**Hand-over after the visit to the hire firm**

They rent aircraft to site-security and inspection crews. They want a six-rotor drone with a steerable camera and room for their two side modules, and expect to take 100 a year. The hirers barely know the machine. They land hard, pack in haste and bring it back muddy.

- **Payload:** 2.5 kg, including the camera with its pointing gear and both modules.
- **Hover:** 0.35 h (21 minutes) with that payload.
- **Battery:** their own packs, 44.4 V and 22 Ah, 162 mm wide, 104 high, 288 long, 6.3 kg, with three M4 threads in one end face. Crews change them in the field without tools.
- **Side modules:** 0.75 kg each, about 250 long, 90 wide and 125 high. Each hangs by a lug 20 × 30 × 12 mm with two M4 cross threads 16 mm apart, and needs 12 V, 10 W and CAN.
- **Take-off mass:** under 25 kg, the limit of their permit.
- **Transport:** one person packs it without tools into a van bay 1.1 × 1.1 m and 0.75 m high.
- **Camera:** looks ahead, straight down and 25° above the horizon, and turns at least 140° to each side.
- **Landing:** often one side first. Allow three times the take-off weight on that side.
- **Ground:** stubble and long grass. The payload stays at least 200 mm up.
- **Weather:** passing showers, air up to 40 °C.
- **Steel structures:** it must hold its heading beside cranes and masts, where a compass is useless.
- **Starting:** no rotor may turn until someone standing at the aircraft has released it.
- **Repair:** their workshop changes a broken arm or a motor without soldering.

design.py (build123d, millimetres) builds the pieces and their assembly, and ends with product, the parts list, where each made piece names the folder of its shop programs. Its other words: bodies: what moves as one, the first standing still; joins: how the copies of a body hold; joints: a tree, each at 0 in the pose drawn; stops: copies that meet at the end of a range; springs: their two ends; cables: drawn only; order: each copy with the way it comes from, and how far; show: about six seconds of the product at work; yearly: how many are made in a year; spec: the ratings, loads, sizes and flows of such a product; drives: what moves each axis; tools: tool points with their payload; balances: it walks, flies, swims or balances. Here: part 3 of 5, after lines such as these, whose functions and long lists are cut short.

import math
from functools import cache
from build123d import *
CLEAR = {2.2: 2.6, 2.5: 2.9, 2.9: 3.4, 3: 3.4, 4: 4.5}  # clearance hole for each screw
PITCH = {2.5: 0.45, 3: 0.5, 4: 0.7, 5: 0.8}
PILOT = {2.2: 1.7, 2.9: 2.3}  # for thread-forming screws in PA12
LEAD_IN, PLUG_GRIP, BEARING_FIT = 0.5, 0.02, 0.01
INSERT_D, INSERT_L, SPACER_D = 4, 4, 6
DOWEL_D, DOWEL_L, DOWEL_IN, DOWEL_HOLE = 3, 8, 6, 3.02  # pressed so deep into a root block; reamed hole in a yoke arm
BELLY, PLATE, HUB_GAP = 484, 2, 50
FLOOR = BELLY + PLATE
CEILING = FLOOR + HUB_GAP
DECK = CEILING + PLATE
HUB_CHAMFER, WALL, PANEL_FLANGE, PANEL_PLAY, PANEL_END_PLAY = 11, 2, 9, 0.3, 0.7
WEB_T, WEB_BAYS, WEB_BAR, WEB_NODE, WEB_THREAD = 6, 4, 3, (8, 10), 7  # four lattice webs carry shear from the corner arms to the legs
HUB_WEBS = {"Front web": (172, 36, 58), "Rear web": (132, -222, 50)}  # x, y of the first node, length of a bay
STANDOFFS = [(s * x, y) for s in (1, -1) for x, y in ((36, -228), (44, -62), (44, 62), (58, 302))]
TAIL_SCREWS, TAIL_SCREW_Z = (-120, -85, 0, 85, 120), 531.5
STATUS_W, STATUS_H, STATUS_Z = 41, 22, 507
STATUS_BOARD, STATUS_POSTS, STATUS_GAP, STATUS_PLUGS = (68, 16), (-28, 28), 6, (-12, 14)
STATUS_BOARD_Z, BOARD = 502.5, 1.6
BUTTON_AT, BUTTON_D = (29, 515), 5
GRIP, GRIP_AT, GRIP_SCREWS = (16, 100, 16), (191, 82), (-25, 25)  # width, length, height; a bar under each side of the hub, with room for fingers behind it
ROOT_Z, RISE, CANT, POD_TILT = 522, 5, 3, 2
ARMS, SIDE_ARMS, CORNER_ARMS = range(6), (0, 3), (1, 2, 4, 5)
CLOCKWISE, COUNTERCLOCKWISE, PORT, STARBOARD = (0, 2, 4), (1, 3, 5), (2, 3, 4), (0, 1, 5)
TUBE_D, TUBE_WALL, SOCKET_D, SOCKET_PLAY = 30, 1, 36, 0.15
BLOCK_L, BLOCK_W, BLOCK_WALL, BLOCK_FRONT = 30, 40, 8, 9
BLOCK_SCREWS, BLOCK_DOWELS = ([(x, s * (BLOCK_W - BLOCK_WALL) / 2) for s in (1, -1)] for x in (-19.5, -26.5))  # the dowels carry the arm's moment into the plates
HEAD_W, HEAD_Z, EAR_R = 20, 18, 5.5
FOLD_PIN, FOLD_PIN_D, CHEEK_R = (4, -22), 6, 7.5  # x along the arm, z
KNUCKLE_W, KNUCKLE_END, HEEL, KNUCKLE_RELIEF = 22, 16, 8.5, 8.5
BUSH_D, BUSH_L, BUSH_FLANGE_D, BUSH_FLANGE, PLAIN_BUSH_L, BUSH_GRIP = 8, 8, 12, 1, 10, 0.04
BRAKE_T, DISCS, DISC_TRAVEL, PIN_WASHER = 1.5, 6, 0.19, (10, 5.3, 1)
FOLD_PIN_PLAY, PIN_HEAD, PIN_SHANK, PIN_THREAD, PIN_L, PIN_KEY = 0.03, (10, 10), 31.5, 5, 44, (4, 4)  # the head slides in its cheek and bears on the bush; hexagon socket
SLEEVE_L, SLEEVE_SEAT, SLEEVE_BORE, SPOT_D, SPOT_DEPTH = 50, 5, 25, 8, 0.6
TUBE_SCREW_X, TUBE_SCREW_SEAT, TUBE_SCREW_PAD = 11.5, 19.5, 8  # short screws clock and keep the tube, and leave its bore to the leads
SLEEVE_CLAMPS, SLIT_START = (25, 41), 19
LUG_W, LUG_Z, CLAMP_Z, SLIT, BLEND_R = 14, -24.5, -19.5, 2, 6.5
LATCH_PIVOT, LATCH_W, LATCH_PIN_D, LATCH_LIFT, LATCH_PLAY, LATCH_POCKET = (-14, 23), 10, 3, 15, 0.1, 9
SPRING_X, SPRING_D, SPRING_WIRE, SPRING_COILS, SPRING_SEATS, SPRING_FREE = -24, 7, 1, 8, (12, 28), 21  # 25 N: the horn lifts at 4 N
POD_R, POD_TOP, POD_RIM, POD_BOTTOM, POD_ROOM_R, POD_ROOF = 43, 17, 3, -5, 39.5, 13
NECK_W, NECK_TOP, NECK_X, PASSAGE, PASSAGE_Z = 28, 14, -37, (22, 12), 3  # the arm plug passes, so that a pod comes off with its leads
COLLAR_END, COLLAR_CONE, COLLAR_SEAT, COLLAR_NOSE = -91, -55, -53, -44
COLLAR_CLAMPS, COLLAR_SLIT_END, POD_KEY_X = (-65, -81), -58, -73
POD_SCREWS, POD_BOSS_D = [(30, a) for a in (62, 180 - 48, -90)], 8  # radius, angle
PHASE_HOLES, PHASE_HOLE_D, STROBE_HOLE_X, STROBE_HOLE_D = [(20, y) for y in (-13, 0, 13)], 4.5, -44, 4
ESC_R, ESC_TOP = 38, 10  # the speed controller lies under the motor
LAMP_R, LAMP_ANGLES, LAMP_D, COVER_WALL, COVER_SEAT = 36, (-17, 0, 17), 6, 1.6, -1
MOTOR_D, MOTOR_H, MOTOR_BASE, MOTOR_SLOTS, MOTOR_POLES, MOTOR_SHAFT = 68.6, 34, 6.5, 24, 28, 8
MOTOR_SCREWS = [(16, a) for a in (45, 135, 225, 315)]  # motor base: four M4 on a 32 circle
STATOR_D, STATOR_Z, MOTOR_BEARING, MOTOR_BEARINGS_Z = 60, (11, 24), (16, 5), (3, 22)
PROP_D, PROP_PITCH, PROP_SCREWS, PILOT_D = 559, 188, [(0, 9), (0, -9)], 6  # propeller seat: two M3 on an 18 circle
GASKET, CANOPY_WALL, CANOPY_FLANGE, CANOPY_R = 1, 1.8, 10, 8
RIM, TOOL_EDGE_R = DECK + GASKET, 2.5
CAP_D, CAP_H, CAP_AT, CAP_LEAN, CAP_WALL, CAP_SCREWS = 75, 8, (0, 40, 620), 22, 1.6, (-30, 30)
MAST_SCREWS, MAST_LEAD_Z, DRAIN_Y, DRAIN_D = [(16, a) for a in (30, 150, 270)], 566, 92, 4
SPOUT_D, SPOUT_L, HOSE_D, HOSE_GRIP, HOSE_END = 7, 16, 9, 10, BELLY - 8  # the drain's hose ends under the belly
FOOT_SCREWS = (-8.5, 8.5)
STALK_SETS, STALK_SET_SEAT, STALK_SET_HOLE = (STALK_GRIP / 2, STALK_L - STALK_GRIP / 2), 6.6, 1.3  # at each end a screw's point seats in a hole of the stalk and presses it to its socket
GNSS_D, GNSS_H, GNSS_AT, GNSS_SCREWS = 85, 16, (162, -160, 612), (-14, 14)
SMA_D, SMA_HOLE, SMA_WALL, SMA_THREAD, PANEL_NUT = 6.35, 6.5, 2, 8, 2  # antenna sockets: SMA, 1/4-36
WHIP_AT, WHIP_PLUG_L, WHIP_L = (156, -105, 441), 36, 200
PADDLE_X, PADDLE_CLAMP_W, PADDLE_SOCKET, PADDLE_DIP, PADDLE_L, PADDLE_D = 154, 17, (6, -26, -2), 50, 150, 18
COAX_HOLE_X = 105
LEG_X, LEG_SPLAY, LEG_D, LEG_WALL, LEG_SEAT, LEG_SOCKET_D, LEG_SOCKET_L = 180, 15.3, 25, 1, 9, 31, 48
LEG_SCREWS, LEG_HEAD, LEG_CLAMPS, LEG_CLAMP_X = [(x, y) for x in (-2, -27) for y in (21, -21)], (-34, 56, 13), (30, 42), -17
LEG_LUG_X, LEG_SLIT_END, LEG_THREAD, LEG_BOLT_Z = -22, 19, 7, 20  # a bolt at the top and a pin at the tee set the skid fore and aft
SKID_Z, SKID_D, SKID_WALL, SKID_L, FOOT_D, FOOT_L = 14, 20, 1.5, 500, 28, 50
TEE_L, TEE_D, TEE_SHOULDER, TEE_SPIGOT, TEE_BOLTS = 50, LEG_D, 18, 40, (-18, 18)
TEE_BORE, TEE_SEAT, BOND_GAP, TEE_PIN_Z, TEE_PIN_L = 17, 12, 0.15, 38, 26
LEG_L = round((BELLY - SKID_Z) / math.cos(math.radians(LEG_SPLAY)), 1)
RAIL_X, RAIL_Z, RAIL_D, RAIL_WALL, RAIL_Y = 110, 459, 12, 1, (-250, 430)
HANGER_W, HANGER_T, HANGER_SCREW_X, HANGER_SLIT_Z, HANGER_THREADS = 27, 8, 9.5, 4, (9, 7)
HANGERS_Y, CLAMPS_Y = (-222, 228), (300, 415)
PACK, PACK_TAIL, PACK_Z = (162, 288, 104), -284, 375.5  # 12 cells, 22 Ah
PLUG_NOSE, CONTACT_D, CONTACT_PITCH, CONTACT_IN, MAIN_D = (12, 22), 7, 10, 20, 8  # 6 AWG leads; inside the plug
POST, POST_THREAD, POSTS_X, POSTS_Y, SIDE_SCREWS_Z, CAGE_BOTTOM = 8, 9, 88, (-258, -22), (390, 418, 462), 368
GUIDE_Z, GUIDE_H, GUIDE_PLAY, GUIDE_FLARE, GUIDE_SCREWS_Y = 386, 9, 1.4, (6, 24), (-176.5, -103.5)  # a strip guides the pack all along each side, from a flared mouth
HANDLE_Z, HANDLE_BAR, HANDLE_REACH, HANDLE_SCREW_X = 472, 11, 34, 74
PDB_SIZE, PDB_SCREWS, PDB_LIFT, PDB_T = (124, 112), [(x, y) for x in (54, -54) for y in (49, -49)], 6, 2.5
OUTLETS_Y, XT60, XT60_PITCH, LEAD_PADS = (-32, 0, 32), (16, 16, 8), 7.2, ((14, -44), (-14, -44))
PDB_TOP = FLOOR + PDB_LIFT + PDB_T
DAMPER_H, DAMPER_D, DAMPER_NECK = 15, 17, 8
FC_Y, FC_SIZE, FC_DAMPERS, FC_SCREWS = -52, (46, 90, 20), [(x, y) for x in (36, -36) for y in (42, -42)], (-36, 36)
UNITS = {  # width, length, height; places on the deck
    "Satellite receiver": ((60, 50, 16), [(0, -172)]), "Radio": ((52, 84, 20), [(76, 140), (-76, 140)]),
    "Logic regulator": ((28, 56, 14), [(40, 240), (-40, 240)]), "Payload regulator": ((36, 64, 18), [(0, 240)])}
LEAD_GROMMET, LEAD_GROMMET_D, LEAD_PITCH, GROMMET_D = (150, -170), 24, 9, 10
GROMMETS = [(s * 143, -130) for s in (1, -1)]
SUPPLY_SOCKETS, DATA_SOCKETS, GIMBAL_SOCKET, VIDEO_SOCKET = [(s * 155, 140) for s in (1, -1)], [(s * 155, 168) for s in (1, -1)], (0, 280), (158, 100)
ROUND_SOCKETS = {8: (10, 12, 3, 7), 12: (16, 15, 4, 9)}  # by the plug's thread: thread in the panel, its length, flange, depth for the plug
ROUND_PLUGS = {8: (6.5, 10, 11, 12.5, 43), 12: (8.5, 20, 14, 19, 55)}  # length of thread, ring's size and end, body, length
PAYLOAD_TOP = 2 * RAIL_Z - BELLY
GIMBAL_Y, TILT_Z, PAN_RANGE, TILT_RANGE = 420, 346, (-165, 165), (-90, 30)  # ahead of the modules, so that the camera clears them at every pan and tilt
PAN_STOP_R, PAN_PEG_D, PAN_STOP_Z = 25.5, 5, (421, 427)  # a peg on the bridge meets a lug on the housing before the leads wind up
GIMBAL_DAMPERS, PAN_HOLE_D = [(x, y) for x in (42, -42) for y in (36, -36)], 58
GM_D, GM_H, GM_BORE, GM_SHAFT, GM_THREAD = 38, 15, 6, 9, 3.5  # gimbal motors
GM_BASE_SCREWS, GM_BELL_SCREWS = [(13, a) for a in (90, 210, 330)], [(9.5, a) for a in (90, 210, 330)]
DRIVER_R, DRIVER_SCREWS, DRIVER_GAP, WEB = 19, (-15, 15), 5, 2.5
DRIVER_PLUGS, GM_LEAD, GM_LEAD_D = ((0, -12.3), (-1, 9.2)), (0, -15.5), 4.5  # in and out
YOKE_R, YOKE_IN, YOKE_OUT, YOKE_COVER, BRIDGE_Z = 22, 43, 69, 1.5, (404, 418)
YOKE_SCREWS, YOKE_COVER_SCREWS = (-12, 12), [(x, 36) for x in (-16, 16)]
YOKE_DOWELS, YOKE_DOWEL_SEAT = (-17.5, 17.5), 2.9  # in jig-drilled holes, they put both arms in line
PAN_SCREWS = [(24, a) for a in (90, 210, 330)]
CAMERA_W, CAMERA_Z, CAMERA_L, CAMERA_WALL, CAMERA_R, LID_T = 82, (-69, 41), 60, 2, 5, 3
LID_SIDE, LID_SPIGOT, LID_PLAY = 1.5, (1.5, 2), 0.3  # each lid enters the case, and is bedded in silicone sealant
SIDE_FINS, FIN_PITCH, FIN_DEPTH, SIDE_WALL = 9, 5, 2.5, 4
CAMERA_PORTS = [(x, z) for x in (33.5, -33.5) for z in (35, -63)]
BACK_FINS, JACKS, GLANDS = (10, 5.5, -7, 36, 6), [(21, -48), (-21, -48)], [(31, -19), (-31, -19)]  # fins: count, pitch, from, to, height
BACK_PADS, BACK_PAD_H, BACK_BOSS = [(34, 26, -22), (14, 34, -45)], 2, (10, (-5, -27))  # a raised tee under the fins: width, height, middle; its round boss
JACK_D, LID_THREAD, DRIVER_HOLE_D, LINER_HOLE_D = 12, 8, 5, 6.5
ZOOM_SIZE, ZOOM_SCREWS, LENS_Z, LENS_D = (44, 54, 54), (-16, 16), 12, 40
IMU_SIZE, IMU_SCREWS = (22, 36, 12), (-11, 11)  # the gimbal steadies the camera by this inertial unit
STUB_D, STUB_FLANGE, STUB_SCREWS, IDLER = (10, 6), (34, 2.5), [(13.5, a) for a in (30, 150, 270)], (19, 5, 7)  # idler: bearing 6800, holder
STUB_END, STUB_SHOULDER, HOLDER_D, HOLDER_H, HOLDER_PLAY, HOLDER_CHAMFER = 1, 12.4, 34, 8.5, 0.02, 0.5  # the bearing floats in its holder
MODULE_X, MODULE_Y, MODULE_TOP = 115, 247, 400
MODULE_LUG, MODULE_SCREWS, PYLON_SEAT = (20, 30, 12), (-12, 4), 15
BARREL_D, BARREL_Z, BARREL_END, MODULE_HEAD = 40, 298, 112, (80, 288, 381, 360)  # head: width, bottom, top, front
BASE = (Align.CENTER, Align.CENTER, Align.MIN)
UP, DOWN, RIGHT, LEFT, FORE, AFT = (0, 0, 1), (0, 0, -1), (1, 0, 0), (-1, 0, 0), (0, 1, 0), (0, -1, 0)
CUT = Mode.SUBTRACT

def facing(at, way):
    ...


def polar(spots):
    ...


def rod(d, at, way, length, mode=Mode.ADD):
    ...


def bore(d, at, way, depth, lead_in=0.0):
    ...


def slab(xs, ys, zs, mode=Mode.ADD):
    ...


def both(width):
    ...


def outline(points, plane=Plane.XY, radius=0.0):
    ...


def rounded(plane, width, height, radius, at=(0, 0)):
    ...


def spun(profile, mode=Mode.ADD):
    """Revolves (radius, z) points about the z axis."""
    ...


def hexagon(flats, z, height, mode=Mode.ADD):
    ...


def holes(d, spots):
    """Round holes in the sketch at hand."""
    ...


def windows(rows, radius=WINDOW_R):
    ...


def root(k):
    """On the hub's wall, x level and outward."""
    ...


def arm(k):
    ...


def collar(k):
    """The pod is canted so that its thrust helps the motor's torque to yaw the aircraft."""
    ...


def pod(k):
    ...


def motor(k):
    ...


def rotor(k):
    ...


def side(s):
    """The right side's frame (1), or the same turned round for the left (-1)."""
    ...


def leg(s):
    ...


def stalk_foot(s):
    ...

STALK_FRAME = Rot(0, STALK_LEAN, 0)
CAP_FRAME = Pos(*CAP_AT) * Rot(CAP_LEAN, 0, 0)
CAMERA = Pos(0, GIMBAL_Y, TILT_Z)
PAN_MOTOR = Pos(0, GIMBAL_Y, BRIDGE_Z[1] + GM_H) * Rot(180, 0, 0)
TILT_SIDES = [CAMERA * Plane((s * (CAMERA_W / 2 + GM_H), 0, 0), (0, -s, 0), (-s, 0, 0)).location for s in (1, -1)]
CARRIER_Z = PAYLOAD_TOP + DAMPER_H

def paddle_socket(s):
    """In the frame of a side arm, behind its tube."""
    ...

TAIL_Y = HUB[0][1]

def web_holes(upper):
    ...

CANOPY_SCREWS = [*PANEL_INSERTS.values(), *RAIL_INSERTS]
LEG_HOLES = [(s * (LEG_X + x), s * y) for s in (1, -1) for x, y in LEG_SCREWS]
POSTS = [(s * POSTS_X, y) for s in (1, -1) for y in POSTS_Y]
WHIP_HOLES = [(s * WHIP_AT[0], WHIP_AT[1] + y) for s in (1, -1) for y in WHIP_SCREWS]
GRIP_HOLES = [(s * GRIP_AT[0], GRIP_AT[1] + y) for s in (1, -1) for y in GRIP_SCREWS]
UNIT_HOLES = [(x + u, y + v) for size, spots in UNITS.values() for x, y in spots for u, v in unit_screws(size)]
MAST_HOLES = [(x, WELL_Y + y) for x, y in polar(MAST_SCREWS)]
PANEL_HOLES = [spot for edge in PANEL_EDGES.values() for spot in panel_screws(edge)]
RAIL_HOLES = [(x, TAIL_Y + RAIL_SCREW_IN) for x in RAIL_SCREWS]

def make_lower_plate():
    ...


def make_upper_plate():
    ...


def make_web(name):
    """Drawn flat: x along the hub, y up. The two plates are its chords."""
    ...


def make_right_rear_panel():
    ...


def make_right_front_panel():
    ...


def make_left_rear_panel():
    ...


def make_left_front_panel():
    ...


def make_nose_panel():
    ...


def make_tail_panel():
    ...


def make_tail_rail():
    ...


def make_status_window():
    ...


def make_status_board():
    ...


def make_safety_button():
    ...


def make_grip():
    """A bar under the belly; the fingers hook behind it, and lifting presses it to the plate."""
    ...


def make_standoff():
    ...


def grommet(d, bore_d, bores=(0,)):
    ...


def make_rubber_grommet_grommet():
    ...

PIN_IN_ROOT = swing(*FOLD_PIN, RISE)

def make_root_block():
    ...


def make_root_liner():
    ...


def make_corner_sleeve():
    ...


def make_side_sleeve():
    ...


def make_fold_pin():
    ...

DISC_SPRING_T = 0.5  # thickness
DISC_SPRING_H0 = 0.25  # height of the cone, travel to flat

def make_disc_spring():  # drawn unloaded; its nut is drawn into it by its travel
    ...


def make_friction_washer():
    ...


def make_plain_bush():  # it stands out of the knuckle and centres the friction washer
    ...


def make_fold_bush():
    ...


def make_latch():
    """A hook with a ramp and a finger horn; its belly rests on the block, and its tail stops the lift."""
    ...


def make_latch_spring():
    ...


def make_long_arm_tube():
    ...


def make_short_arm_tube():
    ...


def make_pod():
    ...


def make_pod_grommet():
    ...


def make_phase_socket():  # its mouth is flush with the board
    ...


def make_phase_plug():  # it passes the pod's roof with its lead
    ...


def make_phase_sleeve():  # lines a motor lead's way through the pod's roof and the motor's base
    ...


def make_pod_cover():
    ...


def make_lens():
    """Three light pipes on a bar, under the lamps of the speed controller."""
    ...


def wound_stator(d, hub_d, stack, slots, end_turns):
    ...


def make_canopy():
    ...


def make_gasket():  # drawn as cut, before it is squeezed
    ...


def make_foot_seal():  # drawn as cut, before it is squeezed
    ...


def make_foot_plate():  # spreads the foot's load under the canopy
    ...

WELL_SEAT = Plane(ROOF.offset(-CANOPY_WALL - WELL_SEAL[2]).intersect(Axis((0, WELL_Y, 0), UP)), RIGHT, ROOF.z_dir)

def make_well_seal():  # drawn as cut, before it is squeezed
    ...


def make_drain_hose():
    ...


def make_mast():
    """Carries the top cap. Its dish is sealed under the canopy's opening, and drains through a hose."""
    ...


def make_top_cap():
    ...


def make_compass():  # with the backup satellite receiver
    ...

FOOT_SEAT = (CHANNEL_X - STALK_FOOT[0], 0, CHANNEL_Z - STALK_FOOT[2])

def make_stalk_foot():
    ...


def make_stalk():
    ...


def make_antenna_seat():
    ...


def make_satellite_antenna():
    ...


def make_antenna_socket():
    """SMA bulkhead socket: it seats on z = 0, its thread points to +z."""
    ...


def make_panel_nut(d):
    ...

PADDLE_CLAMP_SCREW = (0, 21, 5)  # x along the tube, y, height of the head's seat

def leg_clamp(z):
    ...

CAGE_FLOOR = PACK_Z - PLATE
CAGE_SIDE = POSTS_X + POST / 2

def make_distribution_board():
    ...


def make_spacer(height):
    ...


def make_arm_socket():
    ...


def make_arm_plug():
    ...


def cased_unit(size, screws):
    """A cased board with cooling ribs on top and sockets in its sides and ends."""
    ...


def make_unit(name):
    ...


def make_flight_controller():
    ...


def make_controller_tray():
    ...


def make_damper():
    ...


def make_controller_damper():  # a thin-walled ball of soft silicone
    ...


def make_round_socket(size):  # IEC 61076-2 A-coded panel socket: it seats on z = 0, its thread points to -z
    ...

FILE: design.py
@cache
def make_round_plug(size):
    reach_in, ring_d, ring_end, body_d, length = ROUND_PLUGS[size]
    with BuildPart() as part:
        spun([(0, 0), (size / 2 - LEAD_IN, 0), (size / 2, LEAD_IN), (size / 2, reach_in), (ring_d / 2, reach_in), (ring_d / 2, ring_end), (body_d / 2, ring_end + 1),
              (body_d / 2, length - 8), (body_d / 4, length), (0, length)])
    return part.part


@cache
def make_video_plug():
    with BuildPart() as part:
        hexagon(8, 0, 8)
        rod(4, (0, 0, 8), UP, 10)
        bore(SMA_D, (0, 0, 0), UP, 7)
    return part.part


# ================================================================ payload carrier and side modules
CLAMP_HOLES = [(s * (RAIL_X + d), y) for s in (1, -1) for y in CLAMPS_Y for d in (HANGER_SCREW_X, -HANGER_SCREW_X)]
PYLON_SCREWS = [(-15, 28), (15, 28), (0, -12)]
PYLON_H = PAYLOAD_TOP - PLATE - MODULE_TOP


@cache
def make_payload_plate():
    """Two beams under the rails, and a bridge between them for the gimbal."""
    tail, nose, bridge = MODULE_Y + PYLON_SCREWS[2][1] - 8, GIMBAL_Y + GIMBAL_DAMPERS[0][1] + 10, GIMBAL_Y - GIMBAL_DAMPERS[0][1] - 10
    outer, inner, waist = MODULE_X + 22, MODULE_X - 22, RAIL_X + HANGER_W / 2 + 2
    half = [(inner, bridge), (inner, tail), (outer, tail), (outer, MODULE_Y + 40), (waist, MODULE_Y + 70), (waist, CLAMPS_Y[1] + 12), (GIMBAL_DAMPERS[0][0] + 14, nose)]
    with BuildPart() as part:
        with BuildSketch() as plan:
            Polygon(*half, *[(-x, y) for x, y in reversed(half)], align=None)
            fillet(plan.vertices(), 6)
            windows([(s * 68, GIMBAL_Y - 5, 40, 42) for s in (1, -1)], 10)
            holes(PAN_HOLE_D, [(0, GIMBAL_Y)])
            holes(DAMPER_NECK, [(x, GIMBAL_Y + y) for x, y in GIMBAL_DAMPERS])
            holes(CLEAR[3], CLAMP_HOLES + [(s * MODULE_X + x, MODULE_Y + y) for s in (1, -1) for x, y in PYLON_SCREWS])
        extrude(amount=PLATE)
    return part.part

@cache
def make_pylon():
    """The module's lug enters the slot from below, and two screws cross it from outside."""
    width, length, height = MODULE_LUG
    with BuildPart() as part:
        loft([rounded(Plane.XY, 36, length + 6, 5, (0, -4)), rounded(Plane.XY.offset(PYLON_H), 42, 56, 6, (0, 9))])
        slab(both(width + 0.3), [y - 4 for y in both(length + 0.4)], (0, height + 0.5), CUT)
        extrude(rounded(Plane.XY.offset(height + 3), 24, 26, 4, (0, 7)), PYLON_H, mode=CUT)
        for y in MODULE_SCREWS:
            bore(CLEAR[4], (-30, y, height / 2), RIGHT, 60)
            for s in (1, -1):
                bore(8, (s * PYLON_SEAT, y, height / 2), (s, 0, 0), 10)
        for spot in PYLON_SCREWS:
            bore(PILOT[2.9], (*spot, PYLON_H), DOWN, 8)
    return part.part


def bevelled(y, width, bottom, top, corner):
    w = width / 2
    return outline([(corner - w, bottom), (w - corner, bottom), (w, bottom + corner), (w, top - corner), (w - corner, top), (corner - w, top), (-w, top - corner), (-w, bottom + corner)], Plane.XZ.offset(-y))


MODULE_JOINT, MODULE_TAIL = MODULE_Y + 20, MODULE_Y - 97


@cache
def make_module_body():
    """The side module's receiver, with the cradle of its barrel."""
    under = BARREL_Z + BARREL_D / 2 + 2
    with BuildPart() as part:
        loft([bevelled(MODULE_TAIL, 46, under, 372, 6), bevelled(MODULE_TAIL + 40, 52, under, 380, 5), bevelled(MODULE_JOINT, 52, under, 380, 5)], ruled=True)
        extrude(bevelled(MODULE_JOINT, 50, 370, MODULE_TOP, 2), 50)
        extrude(bevelled(MODULE_JOINT, 52, MODULE_HEAD[1] - 4, under + 10, 7), 52)
        rod(60, (0, MODULE_Y - 12, 362), FORE, 16)
        rod(12, (-31, MODULE_Y - 47, 336), RIGHT, 62)
        extrude(rounded(Plane.XZ.offset(-MODULE_TAIL), 26, 9, 4, (0, under + 12)), 5)
        width, length, height = MODULE_LUG
        slab(both(width), [MODULE_Y - 4 + y for y in both(length)], (MODULE_TOP, MODULE_TOP + height))
        for y in MODULE_SCREWS:
            bore(4, (-width, MODULE_Y + y, MODULE_TOP + height / 2), RIGHT, 2 * width)
    return part.part


@cache
def make_module_head():
    width, bottom, top, front = MODULE_HEAD
    with BuildPart() as part:
        loft([bevelled(MODULE_JOINT, 52, bottom + 10, top - 16, 6), bevelled(MODULE_JOINT + 45, width, bottom, top, 12), bevelled(front, width, bottom, top, 12)], ruled=True)
        extrude(bevelled(front, width - 8, bottom + 4, top - 4, 10), 3, mode=CUT)
        for s in (1, -1):
            extrude(outline([(s * 20, bottom - 2), (s * (width / 2 + 4), bottom + 8), (s * 24, bottom + 34)], Plane.XZ.offset(-MODULE_JOINT)), -14)
    return part.part


@cache
def make_module_barrel():
    r, length = BARREL_D / 2, MODULE_JOINT - 52 - BARREL_END
    with BuildPart() as part:
        with BuildSketch(Plane.XZ):
            with BuildLine():
                Polyline((0, length), (0, 0), (r - 2, 0), (r - 2, length - 28), (r, length - 28), (r, length - 16), (r - 2, length - 14), (r - 6, length - 14))
                RadiusArc((r - 6, length - 14), (0, length), -(r - 6))
            make_face()
        revolve(axis=Axis.Z)
    return part.part


# ================================================================ gimbal
@cache
def make_gimbal_carrier():
    with BuildPart() as part:
        with BuildSketch():
            RectangleRounded(2 * GIMBAL_DAMPERS[0][0] + 18, 2 * GIMBAL_DAMPERS[0][1] + 18, 9)
            holes(DAMPER_NECK, GIMBAL_DAMPERS)
            holes(CLEAR[2.2], polar(PAN_SCREWS))
            holes(14, [(0, 0)])
        extrude(amount=PLATE)
    return part.part


@cache
def make_gimbal_stator():
    """The motor's base face lies on z = 0, and its bell's face on z = GM_H."""
    with BuildPart() as part:
        spun([(GM_SHAFT / 2 + 0.03, 0), (GM_D / 2, 0), (GM_D / 2, GM_THREAD + 0.5), (7, GM_THREAD + 0.5), (7, GM_H - 4.05), (GM_SHAFT / 2 + 0.03, GM_H - 4.05)])
        add(wound_stator(GM_D - 6, 14, (5.5, GM_H - 5.5), 12, 1))
        for spot in polar(GM_BASE_SCREWS):
            bore(2.5, (*spot, 0), UP, GM_THREAD + 0.5)
        bore(GM_LEAD_D, (*GM_LEAD, 0), UP, GM_THREAD - 1)
    return part.part


@cache
def make_gimbal_rotor():  # with the angle sensor's magnet ring on its hollow shaft
    r, shaft, hollow = GM_D / 2, GM_SHAFT / 2, GM_BORE / 2
    with BuildPart() as part:
        spun([(hollow, -3), (6, -3), (6, -0.05), (shaft, -0.05), (shaft, GM_H - 4), (r - 2.6, GM_H - 4), (r - 2.6, GM_THREAD + 1), (r, GM_THREAD + 1), (r, GM_H - 1), (r - 1, GM_H), (hollow, GM_H)])
        for spot in polar(GM_BELL_SCREWS):
            bore(2.5, (*spot, GM_H), DOWN, GM_THREAD + 0.5)
    return part.part


@cache
def make_gimbal_driver():
    with BuildPart() as part:
        with BuildSketch():
            Circle(DRIVER_R)
            Circle(GM_BORE / 2 + 0.5, mode=CUT)
            holes(2.7, [(x, 0) for x in DRIVER_SCREWS])
        extrude(amount=BOARD)
    return part.part


def motor_seat():
    """Holes for a gimbal motor in the web under z = 0, and two posts for its driver."""
    bore(14, (0, 0, 0), DOWN, WEB)
    bore(GM_LEAD_D, (*GM_LEAD, 0), DOWN, WEB)
    for spot in polar(GM_BASE_SCREWS):
        bore(CLEAR[2.5], (*spot, 0), DOWN, WEB)
    for x in DRIVER_SCREWS:
        rod(5.5, (x, 0, -WEB), DOWN, DRIVER_GAP - WEB)
        bore(PILOT[2.2], (x, 0, -DRIVER_GAP), UP, DRIVER_GAP)


PAN_HOUSING_H = CARRIER_Z - BRIDGE_Z[1] - GM_H
PAN_LUG_D = 4 * PAN_STOP_R * math.sin(math.radians(180 - PAN_RANGE[1]) / 2) - PAN_PEG_D


@cache
def make_pan_housing():
    with BuildPart() as part:
        spun([(0, 0), (GM_D / 2 + 1, 0), (GM_D / 2 + 1, GM_H - 3), (YOKE_R, GM_H - 3), (YOKE_R, -PAN_HOUSING_H), (DRIVER_R + 1, -PAN_HOUSING_H), (DRIVER_R + 1, -WEB), (0, -WEB)])
        for x, y in polar(PAN_SCREWS):
            rod(6.5, (x, -y, -PAN_HOUSING_H), UP, 10.5)
            bore(PILOT[2.2], (x, -y, -PAN_HOUSING_H), UP, 8.5)
        slab(both(15), (0, YOKE_R + 1), (-DRIVER_GAP, -PAN_HOUSING_H), CUT)  # the plug's way in
        rod(PAN_LUG_D, (-PAN_STOP_R, 0, BRIDGE_Z[1] + GM_H - PAN_STOP_Z[1]), UP, PAN_STOP_Z[1] - PAN_STOP_Z[0])
        motor_seat()
    return part.part


@cache
def make_yoke_bridge():
    low, high = (z - TILT_Z for z in BRIDGE_Z)
    with BuildPart() as part:
        extrude(rounded(Plane.YZ.offset(-YOKE_IN), 2 * YOKE_R, high - low, 4, (0, (low + high) / 2)), 2 * YOKE_IN)
        extrude(rounded(Plane.YZ.offset(-YOKE_IN), 16, high - low - 5, 3, (0, (low + high) / 2 - 0.5)), 2 * YOKE_IN, mode=CUT)  # cable tunnel
        bore(10, (0, 0, high), DOWN, 5)
        rod(PAN_PEG_D, (PAN_STOP_R, 0, high), UP, PAN_STOP_Z[1] - BRIDGE_Z[1] - 1)
        for x, y in polar(GM_BELL_SCREWS):
            bore(CLEAR[2.5], (x, -y, high), DOWN, 4)
            bore(5.6, (x, -y, low), UP, high - low - 3)
        for s in (1, -1):
            for y in YOKE_SCREWS:
                bore(PILOT[2.9], (s * YOKE_IN, y, (low + high) / 2), (-s, 0, 0), 9)
            for y in YOKE_DOWELS:
                bore(YOKE_DOWEL_SEAT, (s * YOKE_IN, y, (low + high) / 2), (-s, 0, 0), DOWEL_L)
    return part.part


YOKE_FACE, YOKE_BACK = CAMERA_W / 2 + GM_H - YOKE_IN, CAMERA_W / 2 + GM_H - YOKE_OUT + YOKE_COVER
BRIDGE_MIDDLE = sum(BRIDGE_Z) / 2 - TILT_Z


def yoke_outline(z, inset=0.0, start=-YOKE_R):
    """In a tilt motor's frame, where y points up."""
    top, bottom = BRIDGE_Z[1] - TILT_Z - inset, start + inset
    return rounded(Plane.XY.offset(z), 2 * (YOKE_R - inset), top - bottom, 4 - inset, (0, (top + bottom) / 2))


@cache
def make_yoke_arm():
    with BuildPart() as part:
        extrude(yoke_outline(YOKE_BACK), YOKE_FACE - YOKE_BACK)
        bore(GM_D + 1.5, (0, 0, 0), UP, YOKE_FACE)
        extrude(yoke_outline(-WEB, WALL), YOKE_BACK, mode=CUT)
        extrude(yoke_outline(-WEB, WALL, YOKE_R - WALL), YOKE_FACE, mode=CUT)
        motor_seat()
        for spot in YOKE_COVER_SCREWS:
            rod(6, (*spot, YOKE_BACK), UP, YOKE_FACE - YOKE_BACK)
            bore(PILOT[2.2], (*spot, YOKE_BACK), UP, 7)
        extrude(rounded(Plane.XY.offset(YOKE_FACE), 16, 16, 3, (0, BRIDGE_MIDDLE - 4)), -WEB, mode=CUT)
        for x in YOKE_SCREWS:
            bore(CLEAR[2.9], (x, BRIDGE_MIDDLE, YOKE_FACE), DOWN, WEB)
        for x in YOKE_DOWELS:
            bore(DOWEL_HOLE, (x, BRIDGE_MIDDLE, YOKE_FACE), DOWN, WEB)
    return part.part


@cache
def make_yoke_cover():
    with BuildPart() as part:
        extrude(yoke_outline(YOKE_BACK), -YOKE_COVER)
        chamfer(part.edges().group_by(Axis.Z)[0], 0.6)
        for spot in YOKE_COVER_SCREWS:
            bore(CLEAR[2.2], (*spot, YOKE_BACK), DOWN, YOKE_COVER)
    return part.part


@cache
def make_bearing_holder():
    """Stands in the left arm where the right one has its motor. The motor alone locates the camera along the axis."""
    r = (IDLER[0] + HOLDER_PLAY) / 2
    with BuildPart() as part:
        spun([(r, 0), (HOLDER_D / 2, 0), (HOLDER_D / 2, HOLDER_H), (r + HOLDER_CHAMFER, HOLDER_H), (r, HOLDER_H - HOLDER_CHAMFER)])
        for spot in polar(GM_BASE_SCREWS):
            bore(2.5, (*spot, 0), UP, HOLDER_H)
    return part.part


def ring(outer, inner, width):
    with BuildPart() as part:
        rod(outer, (0, 0, 0), UP, width)
        bore(inner, (0, 0, 0), UP, width)
    return part.part


@cache
def make_tilt_stub():
    r, hollow, (flange, thick) = (STUB_D[0] + BEARING_FIT) / 2, STUB_D[1] / 2, STUB_FLANGE
    shoulder, end, collar_r = IDLER[2], STUB_END, STUB_SHOULDER / 2
    with BuildPart() as part:
        spun([(hollow, GM_H), (flange / 2, GM_H), (flange / 2, GM_H - thick), (collar_r, GM_H - thick), (collar_r, shoulder), (r, shoulder), (r, end + LEAD_IN), (r - LEAD_IN, end), (hollow, end)])
        for spot in polar(STUB_SCREWS):
            bore(CLEAR[2.5], (*spot, GM_H), DOWN, thick)
    return part.part


@cache
def make_stub_liner():
    r, inside = STUB_D[1] / 2 + 0.1, GM_H + SIDE_WALL
    with BuildPart() as part:
        spun([(2, 1), (r, 1), (r, inside), (r + 1.5, inside), (r + 1.5, inside + 1.5), (2, inside + 1.5)])
    return part.part


def camera_outline(plane, inset=0.0):
    bottom, top = CAMERA_Z
    return rounded(plane, CAMERA_W - 2 * inset, top - bottom, CAMERA_R - inset / 3, (0, (bottom + top) / 2))


@cache
def camera_section():
    """The extruded profile: finned flanks, thick cheeks for the tilt axis, four screw ports."""
    bottom, top = CAMERA_Z
    with BuildSketch() as section:
        add(camera_outline(Plane.XY))
        with Locations((0, (bottom + top) / 2)):
            RectangleRounded(CAMERA_W - 2 * SIDE_WALL, top - bottom - 2 * CAMERA_WALL, 3, mode=CUT)
        with Locations(*CAMERA_PORTS):
            RectangleRounded(8, 9, 2)
        holes(3 - PITCH[3], CAMERA_PORTS)
        with Locations(*[(s * CAMERA_W / 2, bottom + 7 + i * FIN_PITCH) for s in (1, -1) for i in range(SIDE_FINS)]):
            RectangleRounded(2 * FIN_DEPTH, FIN_PITCH / 2, 1, mode=CUT)
    return section.sketch


@cache
def make_camera_case():
    """Along z as extruded: +z looks aft, y is up."""
    half = CAMERA_W / 2
    with BuildPart() as part:
        extrude(camera_section(), CAMERA_L / 2, both=True)
        for spot in CAMERA_PORTS:
            for s in (1, -1):
                bore(3, (*spot, s * CAMERA_L / 2), (0, 0, -s), LID_THREAD)
        for u, v in polar(GM_BELL_SCREWS):
            bore(CLEAR[2.5], (half, v, u), LEFT, SIDE_WALL)
            bore(DRIVER_HOLE_D, (-half, v, u), RIGHT, SIDE_WALL)  # the driver reaches the motor's screws through these
        for u, v in polar(STUB_SCREWS):
            bore(2.5, (-half, v, u), RIGHT, SIDE_WALL)
        bore(LINER_HOLE_D, (-half, 0, 0), RIGHT, CAMERA_W)
        for z in IMU_SCREWS:
            bore(CLEAR[3], (0, CAMERA_Z[0], z), FORE, CAMERA_WALL)
        for z in ZOOM_SCREWS:
            bore(CLEAR[3], (0, CAMERA_Z[1], z), AFT, CAMERA_WALL)
    return part.part


def camera_lid():
    (bottom, top), (wall, depth) = CAMERA_Z, LID_SPIGOT
    with BuildSketch() as spigot:
        with Locations((0, (bottom + top) / 2)):
            for inset, mode in ((LID_PLAY, Mode.ADD), (LID_PLAY + wall, CUT)):
                Rectangle(CAMERA_W - 2 * (SIDE_WALL + inset), top - bottom - 2 * (CAMERA_WALL + inset), mode=mode)
        with Locations(*CAMERA_PORTS):
            Rectangle(10, 11, mode=CUT)
    extrude(camera_outline(Plane.XY, LID_SIDE), LID_T)
    extrude(spigot.sketch, -depth)
    for spot in CAMERA_PORTS:
        bore(CLEAR[3], (*spot, 0), UP, LID_T)


@cache
def make_camera_back():
    count, pitch, low, high, height = BACK_FINS
    with BuildPart() as part:
        camera_lid()
        with Locations((0, (low + high) / 2, LID_T)), GridLocations(pitch, 1, count, 1):
            Box(2, high - low, height, align=BASE)
        for width, tall, z in BACK_PADS:
            extrude(rounded(Plane.XY.offset(LID_T), width, tall, 3, (0, z)), BACK_PAD_H)
        rod(BACK_BOSS[0], (*BACK_BOSS[1], LID_T), UP, 2 * BACK_PAD_H)
        for x, z in JACKS:
            extrude(rounded(Plane.XY.offset(LID_T), 26, 22, 5, (x, z - 1)), -1, mode=CUT)
            bore(JACK_D + 0.3, (x, z, 0), UP, LID_T)
        for spot in GLANDS:
            rod(13, (*spot, LID_T), UP, 5)
            bore(5, (*spot, 0), UP, LID_T + 5)
    return part.part


@cache
def make_camera_front():
    r = LENS_D / 2
    with BuildPart() as part:
        camera_lid()
        with Locations((0, LENS_Z, LID_T)):
            Cone(r + 5, r + 3.5, 7, align=BASE)
        bore(LENS_D + 0.6, (0, LENS_Z, LID_T), UP, 7)
        bore(LENS_D - 6, (0, LENS_Z, 0), UP, LID_T)
    return part.part


@cache
def make_camera_window():
    with BuildPart() as part:
        rod(LENS_D, (0, 0, 0), UP, 2)
    return part.part


@cache
def make_camera_jack():
    with BuildPart() as part:
        spun([(0, -7), (JACK_D / 2, -7), (JACK_D / 2, 0), (8.5, 0), (8.5, 7), (7, 9), (4.5, 12), (0, 12)])
    return part.part


@cache
def make_zoom_block():
    width, length, height = ZOOM_SIZE
    top = CAMERA_Z[1] - CAMERA_WALL
    with BuildPart() as part:
        extrude(rounded(Plane.XZ.offset(length / 2), width, height, 4, (0, top - height / 2)), 6 - length)
        rod(LENS_D - 2, (0, length / 2 - 6, LENS_Z), FORE, 8)
        bore(LENS_D - 8, (0, length / 2 + 2, LENS_Z), AFT, 2)
        for y in ZOOM_SCREWS:
            bore(3, (0, y, top), DOWN, 6)
    return part.part


@cache
def make_inertial_unit():
    return cased_unit(IMU_SIZE, [(0, y) for y in IMU_SCREWS])


# ================================================================ standard parts
HEADS = {("ISO4762", 2.5): (4.5, 2.5), ("ISO4762", 3): (5.5, 3), ("ISO4762", 4): (7, 4), ("ISO7380", 2.5): (4.7, 1.5), ("ISO7380", 3): (5.7, 1.65),
         ("ISO7380", 4): (7.6, 2.2), ("TAPPING", 2.2): (4.2, 1.8), ("TAPPING", 2.9): (5.5, 2.4)}


@cache
def make_screw(kind, d, length):
    r, (head, height) = d / 2, HEADS[kind, d]
    crown = {"ISO4762": [(head / 2, height * 0.9), (head * 0.45, height)], "ISO7380": [(head / 2, height * 0.15), (head * 0.42, height * 0.55), (head * 0.27, height)],
             "TAPPING": [(head / 2, height * 0.55), (head * 0.33, height)]}[kind]
    tip = [(d * 0.1, -length), (r, d * 0.8 - length)] if kind == "TAPPING" else [(d * 0.38, -length), (r, d * 0.12 - length)]
    with BuildPart() as part:
        spun([(0, -length), *tip, (r, 0), (head / 2, 0), *crown, (0, height)])
        hexagon(d * (0.8 if kind == "ISO4762" else 0.6), height * 0.4, height, CUT)
    return part.part


@cache
def make_lock_nut(d=3):
    flats, nut, collar_d, height = {3: (5.5, 2.4, 5.2, 4), 5: (8, 4.7, 7.5, 6.2)}[d]
    with BuildPart() as part:
        hexagon(flats, 0, nut)
        rod(collar_d, (0, 0, nut), UP, height - nut)
        bore(d, (0, 0, 0), UP, height)
    return part.part


@cache
def make_dowel():
    with BuildPart() as part:
        rod(DOWEL_D, (0, 0, 0), UP, DOWEL_L)
        chamfer(part.edges().filter_by(GeomType.CIRCLE), 0.3)
    return part.part


@cache
def make_spring_pin(length):
    """Slotted spring pin ISO 8752, as fitted; its slot lies in the line of the load."""
    with BuildPart() as part:
        rod(LATCH_PIN_D, (0, 0, 0), UP, length)
        chamfer(part.edges().filter_by(GeomType.CIRCLE), 0.3)
        bore(LATCH_PIN_D - 2 * 0.6, (0, 0, 0), UP, length)
        slab((0, LATCH_PIN_D), both(0.36), (0, length), CUT)
    return part.part


@cache
def make_insert():
    with BuildPart() as part:
        rod(INSERT_D, (0, 0, 0), DOWN, INSERT_L)
        bore(3, (0, 0, 0), DOWN, INSERT_L)
    return part.part


# ================================================================ where every copy stands
SIDES = (1, -1)
TAIL_INSIDE = TAIL_Y + WALL


def aft(x, y, z):
    """Upright, its z toward the tail."""
    return Plane((x, y, z), RIGHT, AFT).location


def on_each(frames, spots, z, direction):
    return [frame * facing((*spot, z), direction) for frame in frames for spot in spots]


def over(spots, z):
    return on_each([Pos()], spots, z, UP)


def under(spots, z):
    return on_each([Pos()], spots, z, DOWN)


def each(frame, place=Pos(), arms=ARMS):
    return [frame(k) * place for k in arms]


def whip(s):
    return Pos(s * WHIP_AT[0], *WHIP_AT[1:]) * side(s)


def tee(s):
    return leg(s) * Pos(0, 0, -LEG_L)


def module(s):
    return Pos(s * MODULE_X, 0, 0)


ROOT_FRAMES, POD_FRAMES = each(root), each(pod)
SOCKETS = [whip(s) * Rot(180, 0, 0) for s in SIDES] + [arm(k) * paddle_socket(s) for k, s in zip(SIDE_ARMS, SIDES)]
HANGERS = [Pos(s * RAIL_X, y, RAIL_Z) * side(s) * Rot(turn, 0, 0) for ys, turn in ((HANGERS_Y, 90), (CLAMPS_Y, -90)) for s in SIDES for y in ys]
OUTLETS = [Pos(s * PDB_SIZE[0] / 2, OUTLETS_Y[i], PDB_TOP) * side(s) for s, i in ((1, 1), (1, 2), (-1, 2), (-1, 1), (-1, 0), (1, 0))]
GIMBAL_MOTORS = [PAN_MOTOR, TILT_SIDES[0]]
CAMERA_CASE = CAMERA * Rot(90, 0, 0)
CAMERA_BACK, CAMERA_FRONT = CAMERA_CASE * Pos(0, 0, CAMERA_L / 2), CAMERA_CASE * Rot(0, 180, 0) * Pos(0, 0, CAMERA_L / 2)
STATUS = aft(0, TAIL_INSIDE + STATUS_GAP + BOARD, STATUS_BOARD_Z)
TRAY = Pos(0, FC_Y, DECK + DAMPER_H)
GNSS = [Pos(s * GNSS_AT[0], *GNSS_AT[1:]) for s in SIDES]
LEG_BOLT_SEAT = LEG_SOCKET_D / 2 - SPOT_DEPTH
FEET = [stalk_foot(s) * Pos(*FOOT_SEAT) for s in SIDES]
PAYLOAD_LINKS = {"Supply": (8, SUPPLY_SOCKETS), "Data": (8, DATA_SOCKETS), "Gimbal": (12, [GIMBAL_SOCKET])}
VIDEO = facing((*VIDEO_SOCKET, FLOOR), DOWN)
IMU = CAMERA * Pos(0, 0, CAMERA_Z[0] + CAMERA_WALL)
BRAKE_STACK = BLOCK_W / 2 + PIN_WASHER[2]


def on_fold_pin(y):
    """At y beside each block's middle, its z outward."""
    return each(root, facing((PIN_IN_ROOT[0], y, PIN_IN_ROOT[1]), (0, y, 0)))


def webs(name):
    x, y, _ = HUB_WEBS[name]
    return [Plane((s * x - WEB_T / 2, y, FLOOR), FORE, RIGHT).location * make_web(name) for s in SIDES]


def belly_sockets(name):
    return [at * make_round_socket(PAYLOAD_LINKS[name][0]) for at in AT[f"{name} socket"]]


def belly_plugs(name):
    return [at * make_round_plug(PAYLOAD_LINKS[name][0]) for at in AT[f"{name} plug"]]


AT = {
    "Root block": ROOT_FRAMES,
    "Fold pin": on_fold_pin(KNUCKLE_W / 2 + BUSH_FLANGE),
    "Pin washer": on_fold_pin(-BLOCK_W / 2),
    "Disc spring": [on_fold_pin(-BRAKE_STACK - i * DISC_SPRING_T)[k] for k in ARMS for i in range(DISCS)],
    "Brake nut": on_fold_pin(DISC_TRAVEL - BRAKE_STACK - DISCS * DISC_SPRING_T - DISC_SPRING_H0),
    "Block dowel": [at for frame in ROOT_FRAMES for z, direction in ((FLOOR + DOWEL_IN, DOWN), (CEILING - DOWEL_IN, UP)) for at in on_each([frame], BLOCK_DOWELS, z - ROOT_Z, direction)],
    "Root liner": each(root, facing((0, 0, 0), RIGHT)),
    "Latch pin": each(root, aft(LATCH_PIVOT[0], HEAD_W / 2, LATCH_PIVOT[1])),
    "Latch spring": each(root, Pos(SPRING_X, 0, SPRING_SEATS[0])),
    "Fold bush": each(arm, facing((FOLD_PIN[0], KNUCKLE_W / 2, FOLD_PIN[1]), FORE)),
    "Yoke dowel": on_each(TILT_SIDES, [(x, BRIDGE_MIDDLE) for x in YOKE_DOWELS], YOKE_FACE - WEB + DOWEL_L, DOWN),
    "Plain fold bush": each(arm, facing((FOLD_PIN[0], -KNUCKLE_W / 2, FOLD_PIN[1]), AFT)),
    "Long arm tube": [arm(k) * Pos(SLEEVE_SEAT, 0, 0) * Rot(0 if k in CLOCKWISE else 180, 0, 0) for k in SIDE_ARMS],
    "Short arm tube": [arm(k) * Pos(SLEEVE_SEAT, 0, 0) * Rot(0 if k in CLOCKWISE else 180, 0, 0) for k in CORNER_ARMS],
    "Coax grommet": [arm(k) * facing((COAX_HOLE_X, -s * TUBE_D / 2, 0), (0, -s, 0)) for k, s in zip(SIDE_ARMS, SIDES)],
    "Motor bearing": [motor(k) * Pos(0, 0, z) for k in ARMS for z in MOTOR_BEARINGS_Z],
    "Controller damper": [Pos(x, FC_Y + y, DECK) for x, y in FC_DAMPERS],
    "Damper": [Pos(x, GIMBAL_Y + y, PAYLOAD_TOP) for x, y in GIMBAL_DAMPERS],
    "Foot": [tee(s) * facing((0, d * SKID_L / 2, 0), (0, d, 0)) for s in SIDES for d in SIDES],
    "Cage side": [Plane((s * (CAGE_SIDE + PLATE / 2), 0, 0), FORE, RIGHT).location for s in SIDES],
    "Insert": over(CANOPY_SCREWS, CEILING),
    "Leg nut": [leg(s) * facing((0, LEG_BOLT_SEAT, -LEG_BOLT_Z), FORE) for s in SIDES],
    "Tee pin": [tee(s) * Plane((-TEE_PIN_L / 2, 0, TEE_PIN_Z), UP, RIGHT).location for s in SIDES],
    "Rail cap": [aft(s * RAIL_X, RAIL_Y[0], RAIL_Z) for s in SIDES],
    "Module socket nut": over(SUPPLY_SOCKETS + DATA_SOCKETS, FLOOR),
    **{f"{name} socket": under(spots, BELLY) for name, (_, spots) in PAYLOAD_LINKS.items()},
    **{f"{name} plug": under(spots, BELLY - ROUND_SOCKETS[size][2] + ROUND_PLUGS[size][0]) for name, (size, spots) in PAYLOAD_LINKS.items()},
    "Board nut": over(PDB_SCREWS, PDB_TOP),
    "Bracket nut": under(WHIP_HOLES, BELLY - SMA_WALL),
    "Skid nut": [tee(s) * facing((-TEE_SEAT, y, 0), LEFT) for s in SIDES for y in TEE_BOLTS],
}

# Every screw that runs in metal and has no lock nut goes in with medium threadlocker
SCREWS = {  # kind, thread, length, places
    "Lower block screw": ("ISO7380", 4, 10, on_each(ROOT_FRAMES, BLOCK_SCREWS, BELLY - ROOT_Z, DOWN)),
    "Upper block screw": ("ISO7380", 4, 10, on_each(ROOT_FRAMES, BLOCK_SCREWS, DECK - ROOT_Z, UP)),
    "Lower standoff screw": ("ISO7380", 3, 8, under(STANDOFFS, BELLY)),
    "Upper standoff screw": ("ISO7380", 3, 8, over(STANDOFFS, DECK)),
    "Lower web screw": ("ISO7380", 3, 8, under(web_holes(False), BELLY)),
    "Upper web screw": ("ISO7380", 3, 8, over(web_holes(True), DECK)),
    "Panel screw": ("TAPPING", 2.9, 9.5, under(PANEL_HOLES, BELLY)),
    "Board screw": ("ISO7380", 3, 16, under(PDB_SCREWS, BELLY)),
    "Unit screw": ("ISO7380", 3, 8, under(UNIT_HOLES, CEILING)),
    "Tray screw": ("ISO7380", 3, 8, on_each([TRAY], [(0, y) for y in FC_SCREWS], 0, DOWN)),
    "Deck screw": ("TAPPING", 2.9, 9.5, under(MAST_HOLES, CEILING)),
    "Foot screw": ("TAPPING", 2.9, 9.5, on_each(FEET, [(0, y) for y in FOOT_SCREWS], -CANOPY_WALL - PLATE, DOWN)),
    "Tail rail screw": ("TAPPING", 2.9, 9.5, over(RAIL_HOLES, DECK)),
    "Tail screw": ("TAPPING", 2.2, 6.5, [aft(x, TAIL_Y, TAIL_SCREW_Z) for x in TAIL_SCREWS]),
    "Status screw": ("TAPPING", 2.2, 6.5, on_each([STATUS], [(x, 0) for x in STATUS_POSTS], 0, DOWN)),
    "Canopy screw": ("ISO7380", 3, 10, over(CANOPY_SCREWS, RIM + CANOPY_WALL)),
    "Cap screw": ("TAPPING", 2.2, 6.5, on_each([CAP_FRAME], [(x, 0) for x in CAP_SCREWS], -CAP_H - WALL, DOWN)),
    "Stalk screw": ("TAPPING", 2.2, 4.5, [stalk_foot(s) * STALK_FRAME * facing((0, -s * STALK_SET_SEAT, z), (0, -s, 0)) for s in SIDES for z in STALK_SETS]),
    "Antenna screw": ("ISO7380", 3, 8, on_each(GNSS, [(0, y) for y in GNSS_SCREWS], -3, DOWN)),
    "Bracket screw": ("ISO7380", 3, 10, over(WHIP_HOLES, FLOOR)),
    "Sleeve screw": ("ISO4762", 3, 14, [arm(k) * facing((x, -LUG_W / 2, CLAMP_Z), AFT) for k in ARMS for x in SLEEVE_CLAMPS]),
    "Tube screw": ("ISO7380", 3, 6, [arm(k) * facing((TUBE_SCREW_X, s * TUBE_SCREW_SEAT, 0), (0, s, 0)) for k in ARMS for s in SIDES]),
    "Pod key screw": ("ISO7380", 3, 6, each(collar, Pos(POD_KEY_X, 0, TUBE_SCREW_SEAT))),
    "Collar screw": ("ISO4762", 3, 14, [collar(k) * facing((x, -LUG_W / 2, CLAMP_Z), AFT) for k in ARMS for x in COLLAR_CLAMPS]),

    "Motor screw": ("ISO7380", 4, 10, on_each(POD_FRAMES, polar(MOTOR_SCREWS), POD_ROOF, DOWN)),
    "Pod screw": ("ISO4762", 3, 16, on_each(POD_FRAMES, polar(POD_SCREWS), COVER_SEAT, DOWN)),
    "Propeller screw": ("ISO4762", 3, 20, on_each(each(rotor), PROP_SCREWS, MOTOR_H + 15, UP)),
    "Antenna clamp screw": ("TAPPING", 2.9, 13, [arm(k) * Pos(PADDLE_X, s * PADDLE_CLAMP_SCREW[1], PADDLE_CLAMP_SCREW[2]) for k, s in zip(SIDE_ARMS, SIDES)]),
    "Leg screw": ("ISO4762", 4, 60, over(LEG_HOLES, DECK)),
    "Leg clamp screw": ("ISO4762", 3, 14, [leg(s) * leg_clamp(z) * facing((0, -LUG_W / 2, CLAMP_Z), AFT) for s in SIDES for z in LEG_CLAMPS]),
    "Leg bolt": ("ISO4762", 3, 35, [leg(s) * facing((0, -LEG_BOLT_SEAT, -LEG_BOLT_Z), AFT) for s in SIDES]),
    "Skid bolt": ("ISO7380", 3, 30, [tee(s) * facing((TEE_SEAT, y, 0), RIGHT) for s in SIDES for y in TEE_BOLTS]),
    "Hanger screw": ("ISO7380", 3, 10, [at * facing((-HANGER_SCREW_X, FLOOR - RAIL_Z, 0), FORE) for at in HANGERS]),
    "Rail clamp screw": ("ISO7380", 3, 30, [at * facing((HANGER_SCREW_X, FLOOR - RAIL_Z, 0), FORE) for at in HANGERS]),
    "Upper post screw": ("ISO7380", 4, 10, over(POSTS, FLOOR)),
    "Grip screw": ("TAPPING", 2.9, 9.5, over(GRIP_HOLES, FLOOR)),
    "Lower post screw": ("ISO7380", 4, 10, under(POSTS, CAGE_FLOOR)),
    "Cage screw": ("ISO7380", 3, 8, [facing((s * (CAGE_SIDE + PLATE), y, z), (s, 0, 0)) for s in SIDES for y in POSTS_Y for z in SIDE_SCREWS_Z]),
    "Guide screw": ("TAPPING", 2.9, 9.5, [facing((s * (CAGE_SIDE + PLATE), y, GUIDE_Z), (s, 0, 0)) for s in SIDES for y in GUIDE_SCREWS_Y]),
    "Handle screw": ("ISO7380", 4, 40, [aft(x, PACK_TAIL - HANDLE_REACH, HANDLE_Z) for x in both(2 * HANDLE_SCREW_X)]),
    "Pylon screw": ("TAPPING", 2.9, 9.5, on_each([module(s) * Pos(0, MODULE_Y, 0) for s in SIDES], PYLON_SCREWS, PAYLOAD_TOP, UP)),
    "Module screw": ("ISO4762", 4, 16, [module(s) * facing((s * PYLON_SEAT, MODULE_Y + y, MODULE_TOP + MODULE_LUG[2] / 2), (s, 0, 0)) for s in SIDES for y in MODULE_SCREWS]),
    "Carrier screw": ("TAPPING", 2.2, 9.5, on_each([Pos(0, GIMBAL_Y, 0)], polar(PAN_SCREWS), CARRIER_Z + PLATE, UP)),
    "Stator screw": ("ISO7380", 2.5, 6, on_each([PAN_MOTOR, *TILT_SIDES], polar(GM_BASE_SCREWS), -WEB, DOWN)),
    "Pan rotor screw": ("ISO7380", 2.5, 6, on_each([PAN_MOTOR], polar(GM_BELL_SCREWS), GM_H + 3, UP)),
    "Tilt rotor screw": ("ISO7380", 2.5, 8, on_each(TILT_SIDES[:1], polar(GM_BELL_SCREWS), GM_H + SIDE_WALL, UP)),
    "Stub screw": ("ISO7380", 2.5, 6, on_each(TILT_SIDES[1:], polar(STUB_SCREWS), GM_H - STUB_FLANGE[1], DOWN)),
    "Driver screw": ("TAPPING", 2.2, 6, on_each(GIMBAL_MOTORS, [(x, 0) for x in DRIVER_SCREWS], -DRIVER_GAP - BOARD, DOWN)),
    "Yoke screw": ("TAPPING", 2.9, 9.5, on_each(TILT_SIDES, [(x, BRIDGE_MIDDLE) for x in YOKE_SCREWS], YOKE_FACE - WEB, DOWN)),
    "Yoke cover screw": ("TAPPING", 2.2, 6.5, on_each(TILT_SIDES, YOKE_COVER_SCREWS, YOKE_BACK - YOKE_COVER, DOWN)),
    "Lid screw": ("ISO7380", 3, 10, on_each([CAMERA_BACK, CAMERA_FRONT], CAMERA_PORTS, LID_T, UP)),
    "Zoom screw": ("ISO7380", 3, 6, on_each([CAMERA], [(0, y) for y in ZOOM_SCREWS], CAMERA_Z[1], UP)),
    "Inertial unit screw": ("ISO7380", 3, 8, on_each([CAMERA], [(0, y) for y in IMU_SCREWS], CAMERA_Z[0], DOWN)),
}
AT.update({name: row[3] for name, row in SCREWS.items()})


def screws(name):
    return [at * make_screw(*SCREWS[name][:3]) for at in AT[name]]


def units(name):
    return [Pos(x, y, DECK) * make_unit(name) for x, y in UNITS[name][1]]


if __name__ == "__main__":
    assembly = Compound(children=[
        Pos(0, 0, BELLY) * make_lower_plate(),  # Lower plate-1
        Pos(0, 0, CEILING) * make_upper_plate(),  # Upper plate-1
        Pos() * make_right_rear_panel(),  # Right rear panel-1
        Pos() * make_right_front_panel(),  # Right front panel-1
        Pos() * make_nose_panel(),  # Nose panel-1
        Pos() * make_left_front_panel(),  # Left front panel-1
        Pos() * make_left_rear_panel(),  # Left rear panel-1
        Pos() * make_tail_panel(),  # Tail panel-1
        Pos() * make_tail_rail(),  # Tail rail-1
        aft(0, TAIL_INSIDE, STATUS_Z) * make_status_window(),  # Status window-1
        STATUS * make_status_board(),  # Status board-1
        aft(BUTTON_AT[0], TAIL_Y, BUTTON_AT[1]) * make_safety_button(),  # Safety button-1
        facing((BUTTON_AT[0], TAIL_INSIDE, BUTTON_AT[1]), FORE) * make_panel_nut(BUTTON_D),  # Button nut-1
        *[at * make_standoff() for at in over(STANDOFFS, FLOOR)],  # Standoff
        *[Pos(s * GRIP_AT[0], GRIP_AT[1], BELLY) * make_grip() for s in SIDES],  # Grip
        *webs("Front web"),  # Front web
        *webs("Rear web"),  # Rear web
        *[at * make_insert() for at in AT["Insert"]],  # Insert
        Pos(*LEAD_GROMMET, BELLY) * grommet(LEAD_GROMMET_D, MAIN_D, both(LEAD_PITCH)),  # Lead grommet-1
        *[at * grommet(GROMMET_D, 7) for at in over(GROMMETS, BELLY)],  # Grommet
        Pos(0, 0, DECK) * make_gasket(),  # Gasket-1
        *[at * make_spacer(GASKET) for at in over(CANOPY_SCREWS, DECK)],  # Gasket spacer
        Pos() * make_canopy(),  # Canopy-1
        Pos() * make_mast(),  # Mast-1
        WELL_SEAT.location * make_well_seal(),  # Well seal-1
        Pos(0, DRAIN_Y, HOSE_END) * make_drain_hose(),  # Drain hose-1
        CAP_FRAME * make_top_cap(),  # Top cap-1
        CAP_FRAME * Pos(0, 0, -CAP_H) * make_compass(),  # Compass-1
        *[stalk_foot(s) * make_stalk_foot() for s in SIDES],  # Stalk foot
        *[at * make_foot_seal() for at in FEET],  # Foot seal
        *[at * Pos(0, 0, -CANOPY_WALL - PLATE) * make_foot_plate() for at in FEET],  # Foot plate
        *[stalk_foot(s) * STALK_FRAME * Rot(0, -90, 0) * make_stalk() for s in SIDES],  # Stalk
        *[stalk_foot(s) * make_antenna_seat() for s in SIDES],  # Antenna seat
        *[at * make_satellite_antenna() for at in GNSS],  # Satellite antenna
        Pos(0, 0, PDB_TOP - PDB_T) * make_distribution_board(),  # Distribution board-1
        *[at * make_spacer(PDB_LIFT) for at in over(PDB_SCREWS, FLOOR)],  # Board spacer
        *[at * make_arm_socket() for at in OUTLETS],  # Arm socket
        *[at * make_arm_plug() for at in OUTLETS],  # Arm plug
        TRAY * make_controller_tray(),  # Controller tray-1
        TRAY * Pos(0, 0, PLATE) * make_flight_controller(),  # Flight controller-1
        *[at * make_controller_damper() for at in AT["Controller damper"]],  # Controller damper
        *[at * make_damper() for at in AT["Damper"]],  # Damper
        *units("Satellite receiver"),  # Satellite receiver
        *units("Radio"),  # Radio
        *units("Logic regulator"),  # Logic regulator
        *units("Payload regulator"),  # Payload regulator
        *belly_sockets("Supply"),  # Supply socket
        *belly_sockets("Data"),  # Data socket
        *belly_sockets("Gimbal"),  # Gimbal socket
        *belly_plugs("Supply"),  # Supply plug
        *belly_plugs("Data"),  # Data plug
        *belly_plugs("Gimbal"),  # Gimbal plug
        *[at * make_panel_nut(ROUND_SOCKETS[8][0]) for at in AT["Module socket nut"]],  # Module socket nut
        Pos(*GIMBAL_SOCKET, FLOOR) * make_panel_nut(ROUND_SOCKETS[12][0]),  # Gimbal socket nut-1
        VIDEO * make_antenna_socket(),  # Video socket-1
        VIDEO * Pos(0, 0, PLATE) * make_panel_nut(SMA_D),  # Video nut-1
        VIDEO * Pos(0, 0, PLATE + PANEL_NUT) * make_video_plug(),  # Video plug-1
        *[at * make_root_block() for at in ROOT_FRAMES],  # Root block
        *[at * make_dowel() for at in AT["Block dowel"]],  # Block dowel
        *[at * make_root_liner() for at in AT["Root liner"]],  # Root liner
        *[at * make_latch() for at in ROOT_FRAMES],  # Latch
        *[at * make_spring_pin(HEAD_W) for at in AT["Latch pin"]],  # Latch pin
        *[at * make_latch_spring() for at in AT["Latch spring"]],  # Latch spring
        *[at * make_fold_pin() for at in AT["Fold pin"]],  # Fold pin
        *[at * ring(*PIN_WASHER) for at in AT["Pin washer"]],  # Pin washer
        *[at * make_disc_spring() for at in AT["Disc spring"]],  # Disc spring
        *[at * make_lock_nut(PIN_THREAD) for at in AT["Brake nut"]],  # Brake nut
        *[at * make_fold_bush() for at in AT["Fold bush"]],  # Fold bush
        *[at * make_plain_bush() for at in AT["Plain fold bush"]],  # Plain fold bush
        *[at * make_friction_washer() for at in AT["Plain fold bush"]],  # Friction washer
        *[arm(k) * make_side_sleeve() for k in SIDE_ARMS],  # Side sleeve
        *[arm(k) * make_corner_sleeve() for k in CORNER_ARMS],  # Corner sleeve
        *[at * make_long_arm_tube() for at in AT["Long arm tube"]],  # Long arm tube
        *[at * make_rubber_grommet_grommet() for at in AT["Coax grommet"]],  # Coax grommet
        *[at * make_short_arm_tube() for at in AT["Short arm tube"]],  # Short arm tube
        *[at * make_pod() for at in POD_FRAMES],  # Pod
        *[at * make_pod_cover() for at in POD_FRAMES],  # Pod cover
        *[at * make_pod_grommet() for at in each(collar, Plane((COLLAR_SEAT, 0, PASSAGE_Z), FORE, LEFT).location)],  # Pod grommet
        *[at * make_phase_sleeve() for at in on_each(POD_FRAMES, PHASE_HOLES, POD_ROOF, UP)],  # Phase sleeve
        *[at * make_phase_socket() for at in on_each(POD_FRAMES, PHASE_HOLES, ESC_TOP, UP)],  # Phase socket
        *[at * make_phase_plug() for at in on_each(POD_FRAMES, PHASE_HOLES, ESC_TOP, UP)],  # Phase plug
        *[pod(k) * make_lens() for k in PORT],  # Red lens
        *[pod(k) * make_lens() for k in STARBOARD],  # Green lens
